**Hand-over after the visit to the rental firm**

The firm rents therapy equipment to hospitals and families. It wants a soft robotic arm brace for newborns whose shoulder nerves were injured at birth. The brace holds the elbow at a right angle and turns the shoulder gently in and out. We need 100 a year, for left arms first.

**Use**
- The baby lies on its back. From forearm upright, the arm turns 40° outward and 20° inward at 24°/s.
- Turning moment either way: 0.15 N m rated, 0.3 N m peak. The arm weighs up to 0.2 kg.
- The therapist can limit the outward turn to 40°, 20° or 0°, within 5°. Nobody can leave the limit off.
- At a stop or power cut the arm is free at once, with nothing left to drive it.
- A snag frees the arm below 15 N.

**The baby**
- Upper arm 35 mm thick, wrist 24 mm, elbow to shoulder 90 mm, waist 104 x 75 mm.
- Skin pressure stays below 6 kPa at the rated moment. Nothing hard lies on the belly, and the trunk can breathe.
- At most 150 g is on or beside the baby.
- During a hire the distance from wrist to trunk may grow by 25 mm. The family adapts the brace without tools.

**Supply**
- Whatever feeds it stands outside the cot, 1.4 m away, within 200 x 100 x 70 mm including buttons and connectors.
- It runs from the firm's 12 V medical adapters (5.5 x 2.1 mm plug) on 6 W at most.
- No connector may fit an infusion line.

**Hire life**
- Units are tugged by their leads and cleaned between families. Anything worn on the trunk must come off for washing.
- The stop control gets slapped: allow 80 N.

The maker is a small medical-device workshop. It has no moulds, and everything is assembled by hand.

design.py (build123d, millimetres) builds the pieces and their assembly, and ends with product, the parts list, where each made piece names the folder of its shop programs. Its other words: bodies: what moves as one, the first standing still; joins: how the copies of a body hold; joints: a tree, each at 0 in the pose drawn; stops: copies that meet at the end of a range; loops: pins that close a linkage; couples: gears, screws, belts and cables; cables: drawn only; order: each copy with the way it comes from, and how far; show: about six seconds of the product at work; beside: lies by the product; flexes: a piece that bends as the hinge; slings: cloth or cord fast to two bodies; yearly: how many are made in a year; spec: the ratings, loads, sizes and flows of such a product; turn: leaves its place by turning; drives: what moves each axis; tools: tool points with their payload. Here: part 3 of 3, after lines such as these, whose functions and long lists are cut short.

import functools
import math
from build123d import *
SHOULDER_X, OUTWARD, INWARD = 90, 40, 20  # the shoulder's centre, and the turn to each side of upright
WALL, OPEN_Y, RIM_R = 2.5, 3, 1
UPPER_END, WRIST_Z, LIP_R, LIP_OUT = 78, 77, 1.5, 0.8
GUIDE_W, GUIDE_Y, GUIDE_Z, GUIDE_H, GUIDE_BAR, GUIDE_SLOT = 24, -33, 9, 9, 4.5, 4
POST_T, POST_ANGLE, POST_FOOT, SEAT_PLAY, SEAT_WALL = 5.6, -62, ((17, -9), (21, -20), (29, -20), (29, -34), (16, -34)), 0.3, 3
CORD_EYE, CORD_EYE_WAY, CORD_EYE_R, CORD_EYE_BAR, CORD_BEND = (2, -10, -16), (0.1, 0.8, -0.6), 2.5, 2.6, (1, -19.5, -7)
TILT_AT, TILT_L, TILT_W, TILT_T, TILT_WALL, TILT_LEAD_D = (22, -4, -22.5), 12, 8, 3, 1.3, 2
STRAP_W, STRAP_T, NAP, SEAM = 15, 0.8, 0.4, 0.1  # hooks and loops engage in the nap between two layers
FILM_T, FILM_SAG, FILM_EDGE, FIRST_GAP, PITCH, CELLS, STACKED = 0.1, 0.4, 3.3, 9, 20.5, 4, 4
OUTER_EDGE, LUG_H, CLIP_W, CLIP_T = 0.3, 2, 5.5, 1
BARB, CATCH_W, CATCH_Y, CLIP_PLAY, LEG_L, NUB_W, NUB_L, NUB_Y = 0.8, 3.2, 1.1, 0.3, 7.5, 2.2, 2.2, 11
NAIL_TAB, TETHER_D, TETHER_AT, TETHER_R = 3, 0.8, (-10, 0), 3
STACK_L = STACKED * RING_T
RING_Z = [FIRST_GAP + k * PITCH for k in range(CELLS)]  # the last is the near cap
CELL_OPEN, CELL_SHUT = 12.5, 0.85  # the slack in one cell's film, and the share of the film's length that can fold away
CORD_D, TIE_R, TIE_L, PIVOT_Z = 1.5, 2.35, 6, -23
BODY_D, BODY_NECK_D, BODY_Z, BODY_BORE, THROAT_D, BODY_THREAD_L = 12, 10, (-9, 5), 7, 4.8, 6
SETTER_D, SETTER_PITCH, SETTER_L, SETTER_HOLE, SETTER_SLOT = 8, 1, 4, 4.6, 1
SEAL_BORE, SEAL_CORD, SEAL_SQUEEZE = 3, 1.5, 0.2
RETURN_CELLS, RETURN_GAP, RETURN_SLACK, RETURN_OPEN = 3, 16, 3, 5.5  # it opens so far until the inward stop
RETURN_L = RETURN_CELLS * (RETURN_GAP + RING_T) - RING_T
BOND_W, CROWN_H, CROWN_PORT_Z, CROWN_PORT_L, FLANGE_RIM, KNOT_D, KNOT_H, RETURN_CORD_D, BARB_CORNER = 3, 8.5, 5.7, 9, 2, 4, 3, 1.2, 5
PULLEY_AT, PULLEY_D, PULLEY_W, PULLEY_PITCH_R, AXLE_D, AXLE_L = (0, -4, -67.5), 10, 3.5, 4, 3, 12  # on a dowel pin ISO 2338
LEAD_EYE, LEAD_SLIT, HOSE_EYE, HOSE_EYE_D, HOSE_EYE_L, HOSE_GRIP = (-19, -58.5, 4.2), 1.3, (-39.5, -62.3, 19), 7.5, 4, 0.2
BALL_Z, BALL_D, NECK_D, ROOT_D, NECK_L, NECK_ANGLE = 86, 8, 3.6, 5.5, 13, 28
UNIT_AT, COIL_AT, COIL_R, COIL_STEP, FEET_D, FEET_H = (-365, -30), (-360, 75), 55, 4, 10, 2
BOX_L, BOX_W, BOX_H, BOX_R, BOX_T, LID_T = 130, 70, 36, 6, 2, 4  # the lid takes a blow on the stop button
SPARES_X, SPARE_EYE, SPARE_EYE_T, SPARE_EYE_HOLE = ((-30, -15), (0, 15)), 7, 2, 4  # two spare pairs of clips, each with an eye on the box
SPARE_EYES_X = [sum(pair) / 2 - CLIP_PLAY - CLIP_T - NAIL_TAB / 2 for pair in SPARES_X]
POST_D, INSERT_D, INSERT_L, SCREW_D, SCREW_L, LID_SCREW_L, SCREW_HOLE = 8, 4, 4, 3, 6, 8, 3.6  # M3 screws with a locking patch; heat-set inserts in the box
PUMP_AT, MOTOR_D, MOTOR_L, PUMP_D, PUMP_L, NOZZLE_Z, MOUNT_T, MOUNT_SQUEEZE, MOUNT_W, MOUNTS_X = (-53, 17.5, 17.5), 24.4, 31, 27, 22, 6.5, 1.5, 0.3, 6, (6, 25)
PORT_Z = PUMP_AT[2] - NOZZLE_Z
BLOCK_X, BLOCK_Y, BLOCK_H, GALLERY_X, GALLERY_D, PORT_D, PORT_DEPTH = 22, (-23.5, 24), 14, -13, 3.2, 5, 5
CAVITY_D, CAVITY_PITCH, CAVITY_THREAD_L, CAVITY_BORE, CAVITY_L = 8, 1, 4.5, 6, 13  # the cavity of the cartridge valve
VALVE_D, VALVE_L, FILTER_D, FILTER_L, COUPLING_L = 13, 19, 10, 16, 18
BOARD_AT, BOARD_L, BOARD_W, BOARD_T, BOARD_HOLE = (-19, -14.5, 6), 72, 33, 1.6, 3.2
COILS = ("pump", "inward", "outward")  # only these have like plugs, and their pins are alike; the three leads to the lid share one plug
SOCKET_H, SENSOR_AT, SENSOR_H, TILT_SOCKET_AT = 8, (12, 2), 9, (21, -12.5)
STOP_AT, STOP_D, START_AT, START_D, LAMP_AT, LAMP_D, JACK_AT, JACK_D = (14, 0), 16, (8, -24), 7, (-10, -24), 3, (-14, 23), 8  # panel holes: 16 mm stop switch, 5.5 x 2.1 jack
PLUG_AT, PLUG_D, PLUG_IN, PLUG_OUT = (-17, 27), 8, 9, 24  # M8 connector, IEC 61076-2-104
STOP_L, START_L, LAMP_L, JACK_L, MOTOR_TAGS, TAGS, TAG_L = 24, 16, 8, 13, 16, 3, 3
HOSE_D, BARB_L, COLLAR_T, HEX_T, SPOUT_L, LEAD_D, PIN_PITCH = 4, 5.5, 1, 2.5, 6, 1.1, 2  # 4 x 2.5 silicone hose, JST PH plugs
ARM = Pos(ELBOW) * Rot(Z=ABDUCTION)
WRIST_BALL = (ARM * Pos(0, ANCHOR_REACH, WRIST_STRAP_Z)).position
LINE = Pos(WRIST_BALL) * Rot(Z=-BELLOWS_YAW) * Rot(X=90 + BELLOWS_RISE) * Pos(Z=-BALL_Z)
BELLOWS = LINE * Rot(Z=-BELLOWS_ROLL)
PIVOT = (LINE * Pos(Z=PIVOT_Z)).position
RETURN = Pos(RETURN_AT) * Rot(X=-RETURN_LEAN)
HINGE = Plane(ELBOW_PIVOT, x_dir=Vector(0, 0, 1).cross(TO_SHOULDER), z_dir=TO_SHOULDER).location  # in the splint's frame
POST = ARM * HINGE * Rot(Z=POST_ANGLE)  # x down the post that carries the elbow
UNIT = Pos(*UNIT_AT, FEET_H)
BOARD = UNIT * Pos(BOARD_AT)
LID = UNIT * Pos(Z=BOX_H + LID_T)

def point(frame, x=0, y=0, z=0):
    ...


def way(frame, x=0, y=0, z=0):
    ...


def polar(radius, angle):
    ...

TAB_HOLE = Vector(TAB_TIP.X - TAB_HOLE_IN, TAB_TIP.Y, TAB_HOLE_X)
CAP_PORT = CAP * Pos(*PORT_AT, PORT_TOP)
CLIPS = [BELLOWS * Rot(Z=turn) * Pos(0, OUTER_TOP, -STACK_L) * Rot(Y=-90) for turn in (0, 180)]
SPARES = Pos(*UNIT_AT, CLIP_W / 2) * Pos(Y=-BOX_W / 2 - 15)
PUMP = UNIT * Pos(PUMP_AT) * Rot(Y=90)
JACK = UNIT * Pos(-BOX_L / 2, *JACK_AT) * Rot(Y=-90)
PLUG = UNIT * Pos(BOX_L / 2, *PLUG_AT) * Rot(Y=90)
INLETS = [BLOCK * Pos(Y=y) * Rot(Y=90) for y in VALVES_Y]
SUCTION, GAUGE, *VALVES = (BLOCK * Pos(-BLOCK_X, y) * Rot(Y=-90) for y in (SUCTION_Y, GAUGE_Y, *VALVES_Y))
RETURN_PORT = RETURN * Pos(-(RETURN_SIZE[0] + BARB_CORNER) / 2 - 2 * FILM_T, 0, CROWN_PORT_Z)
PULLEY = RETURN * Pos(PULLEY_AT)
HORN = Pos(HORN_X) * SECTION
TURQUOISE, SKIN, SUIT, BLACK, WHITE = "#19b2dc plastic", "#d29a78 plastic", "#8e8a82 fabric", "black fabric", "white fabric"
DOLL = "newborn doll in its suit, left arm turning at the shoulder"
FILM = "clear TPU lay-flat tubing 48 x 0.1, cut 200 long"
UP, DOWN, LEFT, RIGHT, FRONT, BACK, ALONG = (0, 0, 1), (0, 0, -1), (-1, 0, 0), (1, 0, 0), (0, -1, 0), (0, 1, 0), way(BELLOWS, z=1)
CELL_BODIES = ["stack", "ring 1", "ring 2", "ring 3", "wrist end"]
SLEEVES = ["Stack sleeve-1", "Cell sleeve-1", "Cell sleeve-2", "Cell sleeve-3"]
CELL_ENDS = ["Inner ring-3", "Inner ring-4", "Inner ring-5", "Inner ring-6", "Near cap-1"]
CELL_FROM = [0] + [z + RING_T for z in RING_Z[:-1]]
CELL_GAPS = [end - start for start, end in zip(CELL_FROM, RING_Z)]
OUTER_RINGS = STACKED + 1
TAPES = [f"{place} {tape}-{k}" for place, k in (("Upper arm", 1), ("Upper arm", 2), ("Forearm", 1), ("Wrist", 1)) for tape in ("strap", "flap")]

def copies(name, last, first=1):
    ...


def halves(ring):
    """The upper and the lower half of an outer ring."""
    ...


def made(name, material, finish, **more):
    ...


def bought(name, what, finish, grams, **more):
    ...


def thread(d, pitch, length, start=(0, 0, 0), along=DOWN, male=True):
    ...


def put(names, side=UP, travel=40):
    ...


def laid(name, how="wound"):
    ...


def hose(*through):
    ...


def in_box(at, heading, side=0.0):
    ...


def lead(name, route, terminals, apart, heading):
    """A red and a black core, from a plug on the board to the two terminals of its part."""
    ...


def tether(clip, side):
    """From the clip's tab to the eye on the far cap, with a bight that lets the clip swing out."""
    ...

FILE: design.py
def spare_cord(pair, eye):
    """Joins a spare pair of clips through its eye on the box."""
    first, second = [x - CLIP_PLAY - CLIP_T - NAIL_TAB / 2 for x in pair]
    past = LUG_H + 2 * CLIP_T
    steps = [["trunk", point(SPARES, x, y), heading] for x, y, heading in ((first, -LEG_L, BACK), (first, past, BACK), (second, past, FRONT), (second, -LEG_L, FRONT))]
    return {"d": TETHER_D, "finish": WHITE, "through": [*steps[:2], ["trunk", point(UNIT, eye, -(BOX_W + SPARE_EYE) / 2, SPARE_EYE / 2), RIGHT], *steps[2:]]}


def coil(lane, d, rise=0, turns=2.75):
    """Past the feet, then clockwise on the floor, from the side nearest the pump unit, and round toward its panel; each turn lies on the last. lane: its place beside the others, from the inside."""
    step, top = lane * COIL_STEP, PORT_Z + FEET_H
    return [["trunk", (-255 + step / 2, 72 - step, d / 2), LEFT],
            *(["trunk", Vector(*COIL_AT, (d + k * HOSE_D / 2) / 2) + polar(COIL_R + step, -90 - 90 * k), polar(1, 180 - 90 * k)] for k in range(round(4 * turns) + 1)),
            ["trunk", (-277 + step, 35 + step / 2, top + rise / 2), (1, -1, 0)], ["trunk", (-248 + step, -4, top + rise), FRONT]]


def under_legs(lane, d, rise=0):
    step = (2 - lane) * COIL_STEP
    return [["trunk", (-100 + step / 2, -53 + step * 0.8, d / 2), (-1, 0.4, 0)], ["trunk", (-130 + step, -10, d / 2), BACK], ["trunk", (-130 + step, 35, d / 2), BACK], ["trunk", (-160, 64 + step, d / 2), LEFT], *coil(lane, d, rise)]


def on_pulley(bearing):
    return ["trunk", point(PULLEY * Rot(X=bearing), z=-PULLEY_PITCH_R), way(PULLEY * Rot(X=bearing), y=1)]


BREAKAWAY_N, RETURN_N = 10, 20
M5_STUD = [thread(PORT_D, 0.8, 4)]
BOARD_PARTS = [*copies("Socket", len(COILS)), "Supply socket-1", "Panel socket-1", "Tilt socket-1", "Pressure sensor-1"]

product = {
    "name": "Soft robotic newborn arm brace",
    "yearly": 100,
    "pieces": {
        **made("Splint shell", "resin", TURQUOISE),
        **made("Upper arm strap", "fabric", BLACK),
        **made("Upper arm flap", "fabric", BLACK),
        **made("Forearm strap", "fabric", BLACK),
        **made("Forearm flap", "fabric", BLACK),
        **made("Wrist strap", "fabric", BLACK),
        **made("Wrist flap", "fabric", BLACK),
        **made("Elbow strap", "fabric", BLACK),
        **made("Pull tab", "fabric", BLACK),
        **made("Rib pad", "foam", "black foam"),
        **made("Forearm liner", "foam", "black foam"),
        **made("Arm band", "fabric", WHITE),
        **made("Wrist anchor", "resin", TURQUOISE),
        **made("Torso band", "fabric", WHITE),
        **made("Band hem", "fabric", WHITE),
        **made("Back loop", "fabric", WHITE),
        **made("Belly loop", "fabric", WHITE),
        **made("Band closure", "fabric", WHITE),
        **made("Anchor grip", "fabric", WHITE),
        **made("Anchor stay", "fabric", WHITE),
        **made("Torso anchor", "foam", "white foam"),
        **made("Anchor cheek", "foam", "white foam"),
        **made("Elbow rest", "PA12", "white plastic"),
        **made("Rest cushion", "foam", "white foam"),
        **made("Rest grip", "fabric", WHITE),
        **made("Elbow fork", "PETG", "white plastic", flexible=True),
        **made("Return top cap", "resin", "white plastic"),
        **made("Return bottom cap", "resin", "white plastic"),
        **made("Return ring", "resin", "white plastic"),
        **made("Far cap", "resin", TURQUOISE),
        **made("Near cap", "resin", TURQUOISE),
        **made("Inner ring", "resin", TURQUOISE),
        **made("Outer ring half", "resin", TURQUOISE),
        **made("Clip", "resin", TURQUOISE),
        **made("Middle clip", "resin", TURQUOISE),
        **made("Short clip", "resin", TURQUOISE),
        **made("Valve body", "aluminium 6061-T6", "aluminium", threads=[thread(SETTER_D, SETTER_PITCH, BODY_THREAD_L, (0, 0, BODY_Z[1]), male=False)]),
        **made("Pull valve", "resin", TURQUOISE),
        **made("Setting screw", "brass C360", "brass", threads=[thread(SETTER_D, SETTER_PITCH, SETTER_L, (0, 0, SETTER_L))]),
        **made("Valve spring", "stainless steel 304", "steel"),
        **made("Breakaway fork", "PETG", TURQUOISE, flexible=True),
        **made("Box", "PETG", "white plastic"),
        **made("Lid", "PETG", "white plastic"),
        **made("Manifold", "acetal (POM)", "white plastic"),
        **made("Pump mount", "rubber", "black rubber"),
        **made("Control board", "FR4", "green"),
        **bought("Limit strap", "firm buttonhole elastic 10 x 0.8, 15 N at 10%", WHITE, 0.5, material="fabric"),
        **bought("Stack sleeve", FILM, "clear", 0.8, material="TPU", flexible=True),
        **bought("Cell sleeve", FILM, "clear", 0.37, material="TPU", flexible=True),
        **bought("Return sleeve", "clear TPU lay-flat tubing 42 x 0.1, cut 68 long", "clear", 0.75, material="TPU", flexible=True),
        **bought("Return barb", "angled barbed connector for 2.5 bore, nylon", "white plastic", 0.2, material="PA6"),
        **bought("Pulley", "cord pulley 10 x 3.5 for a 3 mm axle, acetal", "white plastic", 0.3, material="acetal (POM)"),
        "Pulley pin": {"bought": f"ISO2338 {AXLE_D}x{AXLE_L}", "material": "stainless steel 304"},
        **bought("Tilt sensor", "potted three-axis accelerometer module, I2C, 5 V 1 mA, with a four-core lead", "black plastic", 0.6),
        **bought("Tie", "braided polyester cord 1.5", BLACK, 0.1, material="fabric"),
        **bought("Cap barb", "straight barbed connector for 2.5 bore", "brass", 0.5, material="brass C360"),
        **bought("Manifold barb", "hose barb M5 with seal, for 2.5 bore", "brass", 1.6, material="brass C360", threads=M5_STUD),
        **bought("Pump", "diaphragm vacuum pump, 370 motor, 12 V 4 W, 2 L/min, -55 kPa", "steel", 62),
        **bought("Solenoid valve", "3/2 cartridge solenoid valve M8x1 with seals, for vacuum, 1.5 orifice, vents when off, 12 V 0.7 W", "steel", 17, threads=[thread(CAVITY_D, CAVITY_PITCH, CAVITY_THREAD_L - 0.5)]),
        **bought("Relief valve", "vacuum relief valve M5 with seal, set to -25 kPa", "brass", 5, threads=M5_STUD),
        **bought("Filter", "in-line air filter M5 with seal, 5 um, acetal body", "white plastic", 2, threads=M5_STUD + [thread(PORT_D, 0.8, 5, (0, 0, FILTER_L), male=False)]),
        **bought("Inward coupling", "quick coupling M5 with seal and hose plug, not Luer, not valved, key A, acetal", "white plastic", 2, threads=M5_STUD),
        **bought("Outward coupling", "quick coupling M5 with seal and hose plug, not Luer, not valved, key B, acetal", "blue plastic", 2, threads=M5_STUD),
        **bought("Pressure sensor", "XGZP6859D vacuum sensor, 0 to -40 kPa", "black plastic", 0.5),
        **bought("Socket", "JST PH socket B2B-PH-K with its plug, 2 A", "white plastic", 0.3),
        **bought("Supply socket", "JST PH socket B3B-PH-K with its plug, 2 A", "white plastic", 0.4),
        **bought("Panel socket", "JST PH socket B6B-PH-K with its plug, 2 A", "white plastic", 0.7),
        **bought("Tilt socket", "JST PH socket B4B-PH-K with its plug, 2 A", "white plastic", 0.5),
        **bought("Sensor plug", "M8 four-pole panel socket with its moulded plug, 30 V 3 A", "black plastic", 6, threads=[thread(PLUG_D, 1, 6)]),
        **bought("Plug nut", "panel nut M8x1", "steel", 0.8, threads=[thread(PLUG_D, 1, 2, male=False)]),
        **bought("Stop button", "push-pull stop switch 16 mm, latching, normally closed, 24 V 3 A", "red plastic", 14, threads=[thread(STOP_D, 1, 12)]),
        **bought("Stop nut", "panel nut M16x1", "black plastic", 1, threads=[thread(STOP_D, 1, 3, male=False)]),
        **bought("Start button", "push switch 7 mm, 24 V 0.5 A", "green plastic", 2, threads=[thread(START_D, 0.75, 8)]),
        **bought("Start nut", "panel nut M7x0.75", "steel", 0.7, threads=[thread(START_D, 0.75, 2, male=False)]),
        **bought("Lamp", "panel LED 3 mm with resistor, green, 12 V 5 mA", "green plastic", 0.3),
        "Jack": {"bought": "JACK 5.5x2.1"},
        **bought("Jack nut", "panel nut M8x1", "steel", 0.8, threads=[thread(JACK_D, 1, 2, male=False)]),
        "Screw": {"bought": f"ISO7380 M{SCREW_D}x{SCREW_L}"},
        "Lid screw": {"bought": f"ISO7380 M{SCREW_D}x{LID_SCREW_L}"},
        "Manifold screw": {"bought": f"ISO7380 M{SCREW_D}x{LID_SCREW_L}"},
        "Valve seal": {"bought": f"ORING {SEAL_BORE}x{SEAL_CORD}", "material": "silicone"},
        "Insert": {"bought": "INSERT M3x4"},
        "Foot": {"bought": "FOOT 10x2"},
        **bought("Doll body", DOLL, SUIT, 1500, prop=True),
        **bought("Doll head", DOLL, SKIN, 500, prop=True),
        **bought("Doll arm", DOLL, SKIN, 150, prop=True),
        **bought("Doll snap", DOLL, "white plastic", 0.3, prop=True),
        **bought("Doll sleeve", "sleeve of the doll's suit", SUIT, 5, prop=True, material="fabric"),
    },
    "bodies": {
        "trunk": ["Doll body-1", "Torso band-1", "Elbow rest-1", "Limit strap-1"],
        "return end": ["Return bottom cap-1"],
        "arm": ["Doll arm-1", "Splint shell-1", *TAPES, "Elbow strap-1", "Pull tab-1", *copies("Rib pad", 2), "Forearm liner-1", "Arm band-1", "Wrist anchor-1", "Tilt sensor-1"],
        "tie": ["Tie-1"],
        "stack": ["Far cap-1", "Cap barb-1", "Valve body-1", "Pull valve-1", "Valve seal-1", "Valve spring-1", "Setting screw-1",
                  *copies("Inner ring", 3), *(name for k in range(1, STACKED + 1) for name in halves(k)), *copies("Clip", 2), "Stack sleeve-1"],
        **{CELL_BODIES[k]: [CELL_ENDS[k], SLEEVES[k]] for k in range(1, CELLS)},
        "wrist end": ["Near cap-1", *halves(OUTER_RINGS), "Breakaway fork-1"],
    },
    "joins": [
        *[[name, "Splint shell-1", "glue"] for name in (*copies("Rib pad", 2), "Forearm liner-1", "Tilt sensor-1")],
        # Each tape is sewn round a bar of the shell; a strap is then wound round the arm, and its flap closes on it
        *[[name, "Splint shell-1", "sew" if "flap" in name else "tie"] for name in (*TAPES, "Elbow strap-1")],
        ["Pull tab-1", "Wrist strap-1", "sew"], ["Wrist anchor-1", "Wrist strap-1", "sew"],
        ["Limit strap-1", "Forearm flap-1", "sew"], ["Limit strap-1", "Elbow rest-1", "sew"],
        *[[name, "Torso band-1", "sew"] for name in (*copies("Band hem", 2), "Back loop-1", "Belly loop-1", "Band closure-1")],
        ["Anchor grip-1", "Belly loop-1", "linked"], ["Rest grip-1", "Back loop-1", "linked"],
        *[[name, "Anchor grip-1", "glue"] for name in (*copies("Torso anchor", 2), *copies("Anchor cheek", 2))],
        *[[f"Torso anchor-{k}", name, "glue"] for k in (1, 2) for name in (f"Anchor cheek-{k}", "Anchor stay-1")],
        [*copies("Torso anchor", 2), "glue"], ["Anchor stay-1", "Anchor grip-1", "sew"],
        *[[cushion, name, "glue"] for cushion in copies("Rest cushion", 4) for name in ("Elbow rest-1", "Rest grip-1")],
        *[[name, "Elbow rest-1", "glue"] for name in ("Elbow fork-1", "Pulley pin-1", "Return top cap-1")],
        *[[name, "Return sleeve-1", "glue"] for name in ("Return top cap-1", *copies("Return ring", 2), "Return bottom cap-1")],
        ["Return barb-1", "Return top cap-1", "glue"], ["Tie-1", "Pull valve-1", "tie"], ["Valve body-1", "Far cap-1", "glue"],
        *[[name, "Stack sleeve-1", "glue"] for name in ("Far cap-1", *copies("Inner ring", 2))],
        *[[SLEEVES[k], CELL_ENDS[k + side], "glue"] for k in range(CELLS) for side in (0, 1)],
        *[[*halves(k), how] for k in range(1, OUTER_RINGS + 1) for how in ("glue", "snap")],
        *[[clip, "Far cap-1", "snap"] for clip in copies("Clip", 2)],
        ["Cap barb-1", "Far cap-1", "glue"], ["Breakaway fork-1", "Near cap-1", "glue"],
        # The knurled inserts are melted in with a hot tip
        *[[name, "Box-1", "press"] for name in copies("Insert", 8)],
        *[[name, "Box-1", "glue"] for name in copies("Foot", 4)],
        *[[name, "Pump-1", "glue"] for name in copies("Pump mount", 2)],
        *[[name, "Control board-1", "solder"] for name in BOARD_PARTS],
        ["Lamp-1", "Lid-1", "glue"],
    ],
    "joints": [
        # The axis runs from the baby's own ball joint to the ball under the elbow, 9 degrees off the middle of the upper arm. Two balls need no lining up: it follows the shoulder wherever the rest stands
        {"name": "shoulder", "type": "hinge", "on": "trunk", "moves": "arm", "at": point(ARM * HINGE), "axis": way(ARM * HINGE, z=-1), "range": [-OUTWARD, INWARD]},
        {"name": "tie tilt", "type": "hinge", "on": "trunk", "moves": "tie", "at": PIVOT, "axis": way(LINE, 1), "range": [-5, 20], "flexes": "Tie-1"},
        {"name": "tie lean", "type": "hinge", "on": "tie", "moves": "stack", "at": point(LINE, z=PIVOT_Z + TIE_L / 2), "axis": way(LINE, y=1), "range": [-12, 12], "flexes": "Tie-1"},
        *[{"name": f"cell {k + 1}", "type": "slide", "on": CELL_BODIES[k], "moves": CELL_BODIES[k + 1], "at": point(BELLOWS, z=CELL_FROM[k] + gap / 2), "axis": -ALONG,
           "range": [-CELL_OPEN, CELL_SHUT * (gap + CELL_OPEN) - CELL_OPEN], "flexes": SLEEVES[k]} for k, gap in enumerate(CELL_GAPS)],
        {"name": "return", "type": "slide", "on": "trunk", "moves": "return end", "at": point(RETURN, z=-RETURN_L / 2), "axis": way(RETURN, z=-1),
         "range": [-OUTWARD * RETURN_OPEN / INWARD, RETURN_OPEN], "flexes": "Return sleeve-1"},
    ],
    "couples": [{"follows": "return", "drive": "shoulder", "ratio": RETURN_OPEN / INWARD, "cable": True}],
    "stops": [{"joint": "shoulder", "at": INWARD, "between": ["Return bottom cap-1", "Elbow rest-1"]}],
    "loops": [{"between": ["wrist end", "arm"], "type": "ball", "at": WRIST_BALL, "axis": ALONG}],
    "slings": [["Limit strap-1", "arm", "trunk"]],
    # Two bellows work in turn, and the idle one is vented: no spring loads the arm, so nothing is stored that could fling it if a fork lets go.
    # Inward, on a lever of 67 at the outward stop, 71 at the most and 49 at the inward stop: the rated torque takes 2.1 to 3.0 N, and the peak 4.3 to 4.5 in the outer two thirds
    # of the turn; the pull valve opens at 5 and the fork lets go at 10. At the inward stop the film is 62% folded, and -25 kPa still gives 5.1 N, 0.25 N m. The stroke is 70.
    # Outward, the return bellows of 470 mm2 pulls the cord: at the relief valve's -25 kPa it gives 0.33 N m at the inward stop and 0.15 at the outward one, where the arm's weight adds 0.05.
    # The controller meters the pump so that the tilt sensor follows a ramp. If the arm lags by 5 degrees, a stroke takes over 4 s or the sensor is silent, it vents both bellows.
    "drives": [{"joint": "shoulder", "by": ["Stack sleeve-1", "Cell sleeve-3"], "rated": 0.15, "peak": 0.3, "speed": 24}],
    "tools": [{"on": "Splint shell-1", "at": point(ARM, z=WRIST_Z), "payload_kg": 0.2}],
    # Rails: 12 V 2 A from a medical adapter at the jack, behind a 0.75 A fuse; 5 V 20 mA from the board's regulator, for controller and sensors;
    # the run rail, 12 V 0.5 A, through the stop button (lead "stop"), which so cuts the pump and both valves. Both bellows then vent, on either stroke, and the arm is free.
    # Pump 0.33 A: Q1, lead "pump". Inward valve 0.06 A: Q2, lead "inward". Outward valve 0.06 A: Q3, lead "outward". Lamp 5 mA: Q4, lead "lamp".
    # Start button: input PA6, lead "start". Vacuum sensor: on the board, I2C, with a hose to the manifold.
    # Tilt sensor: I2C, and 5 V through 220 ohms, by the four-core lead "tilt" and the M8 plug; it is potted, and no conductor touches the baby.
    "cables": [
        hose(["stack", point(CAP_PORT, z=COLLAR_T + BARB_L), -ALONG], ["trunk", (-28, 49, 101), (0, 0.55, -1)], ["trunk", point(HORN * Pos(TAB_HOLE)), DOWN], ["trunk", (-35, 68, 22), (-0.6, 0.2, -1)],
             ["trunk", (-80, 72, HOSE_D / 2), LEFT], *coil(0, HOSE_D), ["trunk", point(INLETS[0], z=FILTER_L + COUPLING_L), LEFT]),
        hose(["trunk", point(RETURN_PORT, z=-BARB_CORNER / 2 - BARB_L), way(RETURN, z=-1)], ["trunk", (-39.8, -66, 48), DOWN], *[["trunk", Vector(HOSE_EYE) + Vector(0, 0, side * HOSE_EYE_L / 2), DOWN] for side in (1, -1)],
             ["trunk", (-55, -58.5, HOSE_D / 2), (-1, 0.1, 0)], ["trunk", (-76, -58, HOSE_D / 2), LEFT],
             *under_legs(2, HOSE_D), ["trunk", point(INLETS[1], z=FILTER_L + COUPLING_L), LEFT]),
        {"d": TILT_LEAD_D, "finish": "white silicone", "through": [
            ["arm", point(ARM * Pos(TILT_AT), y=TILT_W / 2, z=-TILT_T / 2), way(ARM, y=1)], ["trunk", (10, -70, 6), (0, 1, -0.3)], ["trunk", (-4, *LEAD_EYE[1:]), LEFT], ["trunk", LEAD_EYE, LEFT],
            ["trunk", (-44, -55.5, 3), LEFT], ["trunk", (-76, -54.5, TILT_LEAD_D / 2), LEFT], *under_legs(1, TILT_LEAD_D, 10), ["trunk", point(PLUG, z=PLUG_OUT), LEFT]]},
        # The return cord: knotted to the elbow strap, round the shell to its eye, under the pulley and up into the bottom cap
        {"d": RETURN_CORD_D, "finish": WHITE, "through": [
            ["arm", point(ARM, 0, GUIDE_Y + GUIDE_BAR - RIM_R, GUIDE_Z - STRAP_T), way(ARM, 0, 0.4, -1)], ["arm", point(ARM, *CORD_BEND), way(ARM, 0, 0.6, -0.8)], ["arm", point(ARM, *CORD_EYE), way(ARM, *CORD_EYE_WAY)],
            *map(on_pulley, (-30, 10, 50, 90)), ["return end", point(RETURN, z=-RETURN_L - RIM_R), way(RETURN, z=1)]]},
        # A cord joins each pair of clips, so that none is a loose small part. It is looped by hand through the eye of the far cap or of the box; the loops are left out
        *[tether(place, side) for place, side in zip(CLIPS, (1, -1))],
        *[spare_cord(pair, eye) for pair, eye in zip(SPARES_X, SPARE_EYES_X)],
        hose(["trunk", point(SUCTION, z=HEX_T + BARB_L), LEFT], ["trunk", point(PUMP, NOZZLE_Z, 0, MOTOR_L + PUMP_L + SPOUT_L), LEFT]),

        hose(["trunk", point(GAUGE, z=HEX_T + BARB_L), LEFT], in_box((19.3, -15.5, 20), (-1, 0.2, 2.2)), in_box((5.5, -13, 29), (-1, 0.1, 0)), in_box((-3.3, -12.5, 25.4), (-1, 0, -1)),
             ["trunk", point(BOARD, *SENSOR_AT, BOARD_T + SENSOR_H), DOWN]),
        *lead("supply", [], JACK * Pos(Z=-JACK_L), TAGS, LEFT),
        *lead("pump", [((-41, -2, 29), LEFT), ((-56, 4, 29), BACK)], PUMP * Pos(-1, 0, -TAG_L + 0.5), MOTOR_TAGS, DOWN),
        # The three leads to the lid make a loop, so that the lid lies beside the box while their plug is pulled.
        *lead("lamp", [((-36, -10, 25), LEFT), ((-46, -19, 25), FRONT), ((-36, -28, 25), RIGHT), ((-18, -24, 25), RIGHT)], LID * Pos(*LAMP_AT, -LAMP_L), TAGS / 2, UP),
        *lead("start", [((-28, -11, 28), LEFT), ((-42, -18, 28), FRONT), ((-33, -24, 23), (1, 0, -0.5)), ((-10, -24, 21), RIGHT)], LID * Pos(*START_AT, -START_L - TAG_L / 2), TAGS, RIGHT),
        *lead("stop", [((-24, -5, 32), LEFT), ((-38, -12, 32), FRONT), ((-29, -19, 32), RIGHT), ((-6, -18, 26), (1, 0, -0.5)), ((5, -9, 17), (1, 2, -0.5))], LID * Pos(*STOP_AT, -STOP_L - TAG_L / 2), TAGS, RIGHT),
        *lead("inward", [((2, 3, 25), (1, 1.2, 0.3)), ((15, 11, 27), RIGHT)], VALVES[0] * Pos(VALVE_D / 2, 0, VALVE_L - TAGS), TAGS, DOWN),
        *lead("outward", [((5.5, -7.5, 23), (0.8, -1, 0.5)), ((16, -10.5, 26), (1, 0, 0.1))], VALVES[1] * Pos(VALVE_D / 2, 0, VALVE_L - TAGS), TAGS, DOWN),
        {"d": TILT_LEAD_D, "finish": "black plastic", "through": [["trunk", point(BOARD, *TILT_SOCKET_AT, BOARD_T + SOCKET_H), UP], in_box((11, -30, 24.5), (1, -0.15, 0.1)), in_box((32, -25, 26), (1, 0.5, 0.1)),
                                                                 ["trunk", point(PLUG, z=-PLUG_IN), RIGHT]]},
    ],
    "order": [
        {"group": "unit", "steps": [
            {"put": ["Box-1"]}, put(copies("Insert", 8)), put(copies("Foot", 4), DOWN),
            {"group": "valve block", "steps": [{"put": ["Manifold-1"]}, put(copies("Manifold barb", 2), LEFT), put(copies("Solenoid valve", 2), LEFT), put("Relief valve-1", FRONT)]},
            put("@valve block"), put(copies("Manifold screw", 2), RIGHT), put(copies("Filter", 2), RIGHT), put(["Inward coupling-1", "Outward coupling-1"], RIGHT),
            {"group": "board", "steps": [{"put": ["Control board-1"]}, put(BOARD_PARTS)]},
            put("@board"), put(copies("Screw", 4)), put("Jack-1", LEFT), put("Jack nut-1", RIGHT, 15), put("Sensor plug-1", RIGHT), put("Plug nut-1", LEFT, 15),
            {"group": "pump", "steps": [{"put": ["Pump-1"]}, laid("Pump mount-1"), laid("Pump mount-2")]}, put("@pump"),
            {"group": "lid", "steps": [{"put": ["Lid-1"]}, put(["Stop button-1", "Start button-1", "Lamp-1"]), put(["Stop nut-1", "Start nut-1"], DOWN)]},
            put("@lid"), put(copies("Lid screw", 4))]},
        {"put": ["@unit"]}, put([*copies("Middle clip", 2), *copies("Short clip", 2)]),
        put(["Doll body-1", "Doll head-1", *copies("Doll snap", 3)], UP, 150),
        {"group": "band", "steps": [{"put": ["Torso band-1"]}, *map(laid, (*copies("Band hem", 2), "Back loop-1", "Belly loop-1", "Band closure-1"))]},
        laid("@band"),
        {"group": "anchor", "steps": [{"put": ["Anchor grip-1"]}, *map(put, (*copies("Torso anchor", 2), *copies("Anchor cheek", 2))), laid("Anchor stay-1")]},
        put("@anchor", (0, 0.5, 1)),
        {"group": "rest", "steps": [
            {"put": ["Elbow rest-1"]}, put("Elbow fork-1", way(POST, y=-1), 20), put("Pulley-1", way(RETURN, z=1), 20), put("Pulley pin-1", RIGHT, 30),
            {"group": "return bellows", "steps": [{"put": copies("Return ring", 2)}, laid("Return sleeve-1", "threaded"), put("Return top cap-1", way(RETURN, z=1)), put("Return barb-1", LEFT),
                                                  put("Return bottom cap-1", way(RETURN, z=-1))]},
            put("@return bellows", way(RETURN, z=1), 80), *[put(name, way(RETURN, y=1)) for name in (*copies("Rest cushion", 4), "Rest grip-1")]]},
        put("@rest", FRONT, 60), put("Doll arm-1", way(ARM, -1, -1, 1), 60), laid("Arm band-1"),
        {"group": "splint", "steps": [{"put": ["Splint shell-1"]}, put("Tilt sensor-1", DOWN, 10), put([*copies("Rib pad", 2), "Forearm liner-1"], way(ARM, y=1)), laid("Elbow strap-1", "threaded")]},
        put("@splint", way(ARM * HINGE, -1), 50),
        {"group": "wrist strap", "steps": [{"put": ["Wrist strap-1"]}, put("Pull tab-1", way(ARM, -1), 15)]},
        *[laid("@wrist strap" if name == "Wrist strap-1" else name, "threaded") for name in (*TAPES, "Limit strap-1")],
        put("Wrist anchor-1", way(ARM, y=1), 20), laid("Doll sleeve-1", "threaded"),
        {"group": "cap", "steps": [
            {"put": ["Far cap-1"]}, put("Valve body-1", ALONG), put("Cap barb-1", -ALONG), {"group": "poppet", "steps": [{"put": ["Pull valve-1"]}, put("Valve seal-1", ALONG)]},
            put("@poppet", -ALONG), put("Valve spring-1", -ALONG), put("Setting screw-1", -ALONG)]},
        {"group": "bellows", "steps": [
            {"put": copies("Inner ring", 6)}, *[laid(name, "threaded") for name in SLEEVES], put("@cap", -ALONG), put("Near cap-1", ALONG), put("Breakaway fork-1", way(BELLOWS, y=1)),
            *[put(name, way(BELLOWS, y=side)) for k in range(1, OUTER_RINGS + 1) for name, side in zip(halves(k), (1, -1))],
            *[{**put(name, way(place, 1, 1), 20), "turn": {"at": point(place, STACK_L), "axis": way(place, z=-1), "angle": 60}} for name, place in zip(copies("Clip", 2), CLIPS)]]},
        put("@bellows", way(LINE, y=1), 60), laid("Tie-1", "tied"),
    ],
    "beside": [*copies("Middle clip", 2), *copies("Short clip", 2)],
    "show": [{"move": {"shoulder": INWARD}, "seconds": 1}, {"move": {"shoulder": -OUTWARD}, "seconds": 3}, {"move": {"shoulder": 0}, "seconds": 2}],
    "spec": {"grams": 300, "volts": 12, "watts": 6,
             "loads": [{"on": "Anchor stay-1", "newtons": BREAKAWAY_N, "way": ALONG, "at": PIVOT}, {"on": "Wrist anchor-1", "newtons": BREAKAWAY_N, "way": -ALONG, "at": WRIST_BALL},
                       {"on": "Return top cap-1", "newtons": RETURN_N, "way": way(RETURN, z=-1), "at": point(RETURN, z=CROWN_H)},
                       {"on": "Elbow rest-1", "newtons": RETURN_N, "way": way(ARM * HINGE, 1), "at": point(ARM * HINGE, BALL_D / 2 + SEAT_PLAY)},
                       {"on": "Stop button-1", "newtons": 80, "way": DOWN, "at": point(LID, *STOP_AT)}],
             "flows": [{"of": "air", "bar": 0.25, "in": point(BELLOWS, z=RING_Z[-1] - 5), "out": point(CAP_PORT, z=BARB_L), "bore": 1.5},
                       {"of": "air", "bar": 0.25, "in": point(RETURN, z=-RETURN_GAP / 2), "out": point(RETURN_PORT, z=-BARB_L), "bore": 1.5}]},
}
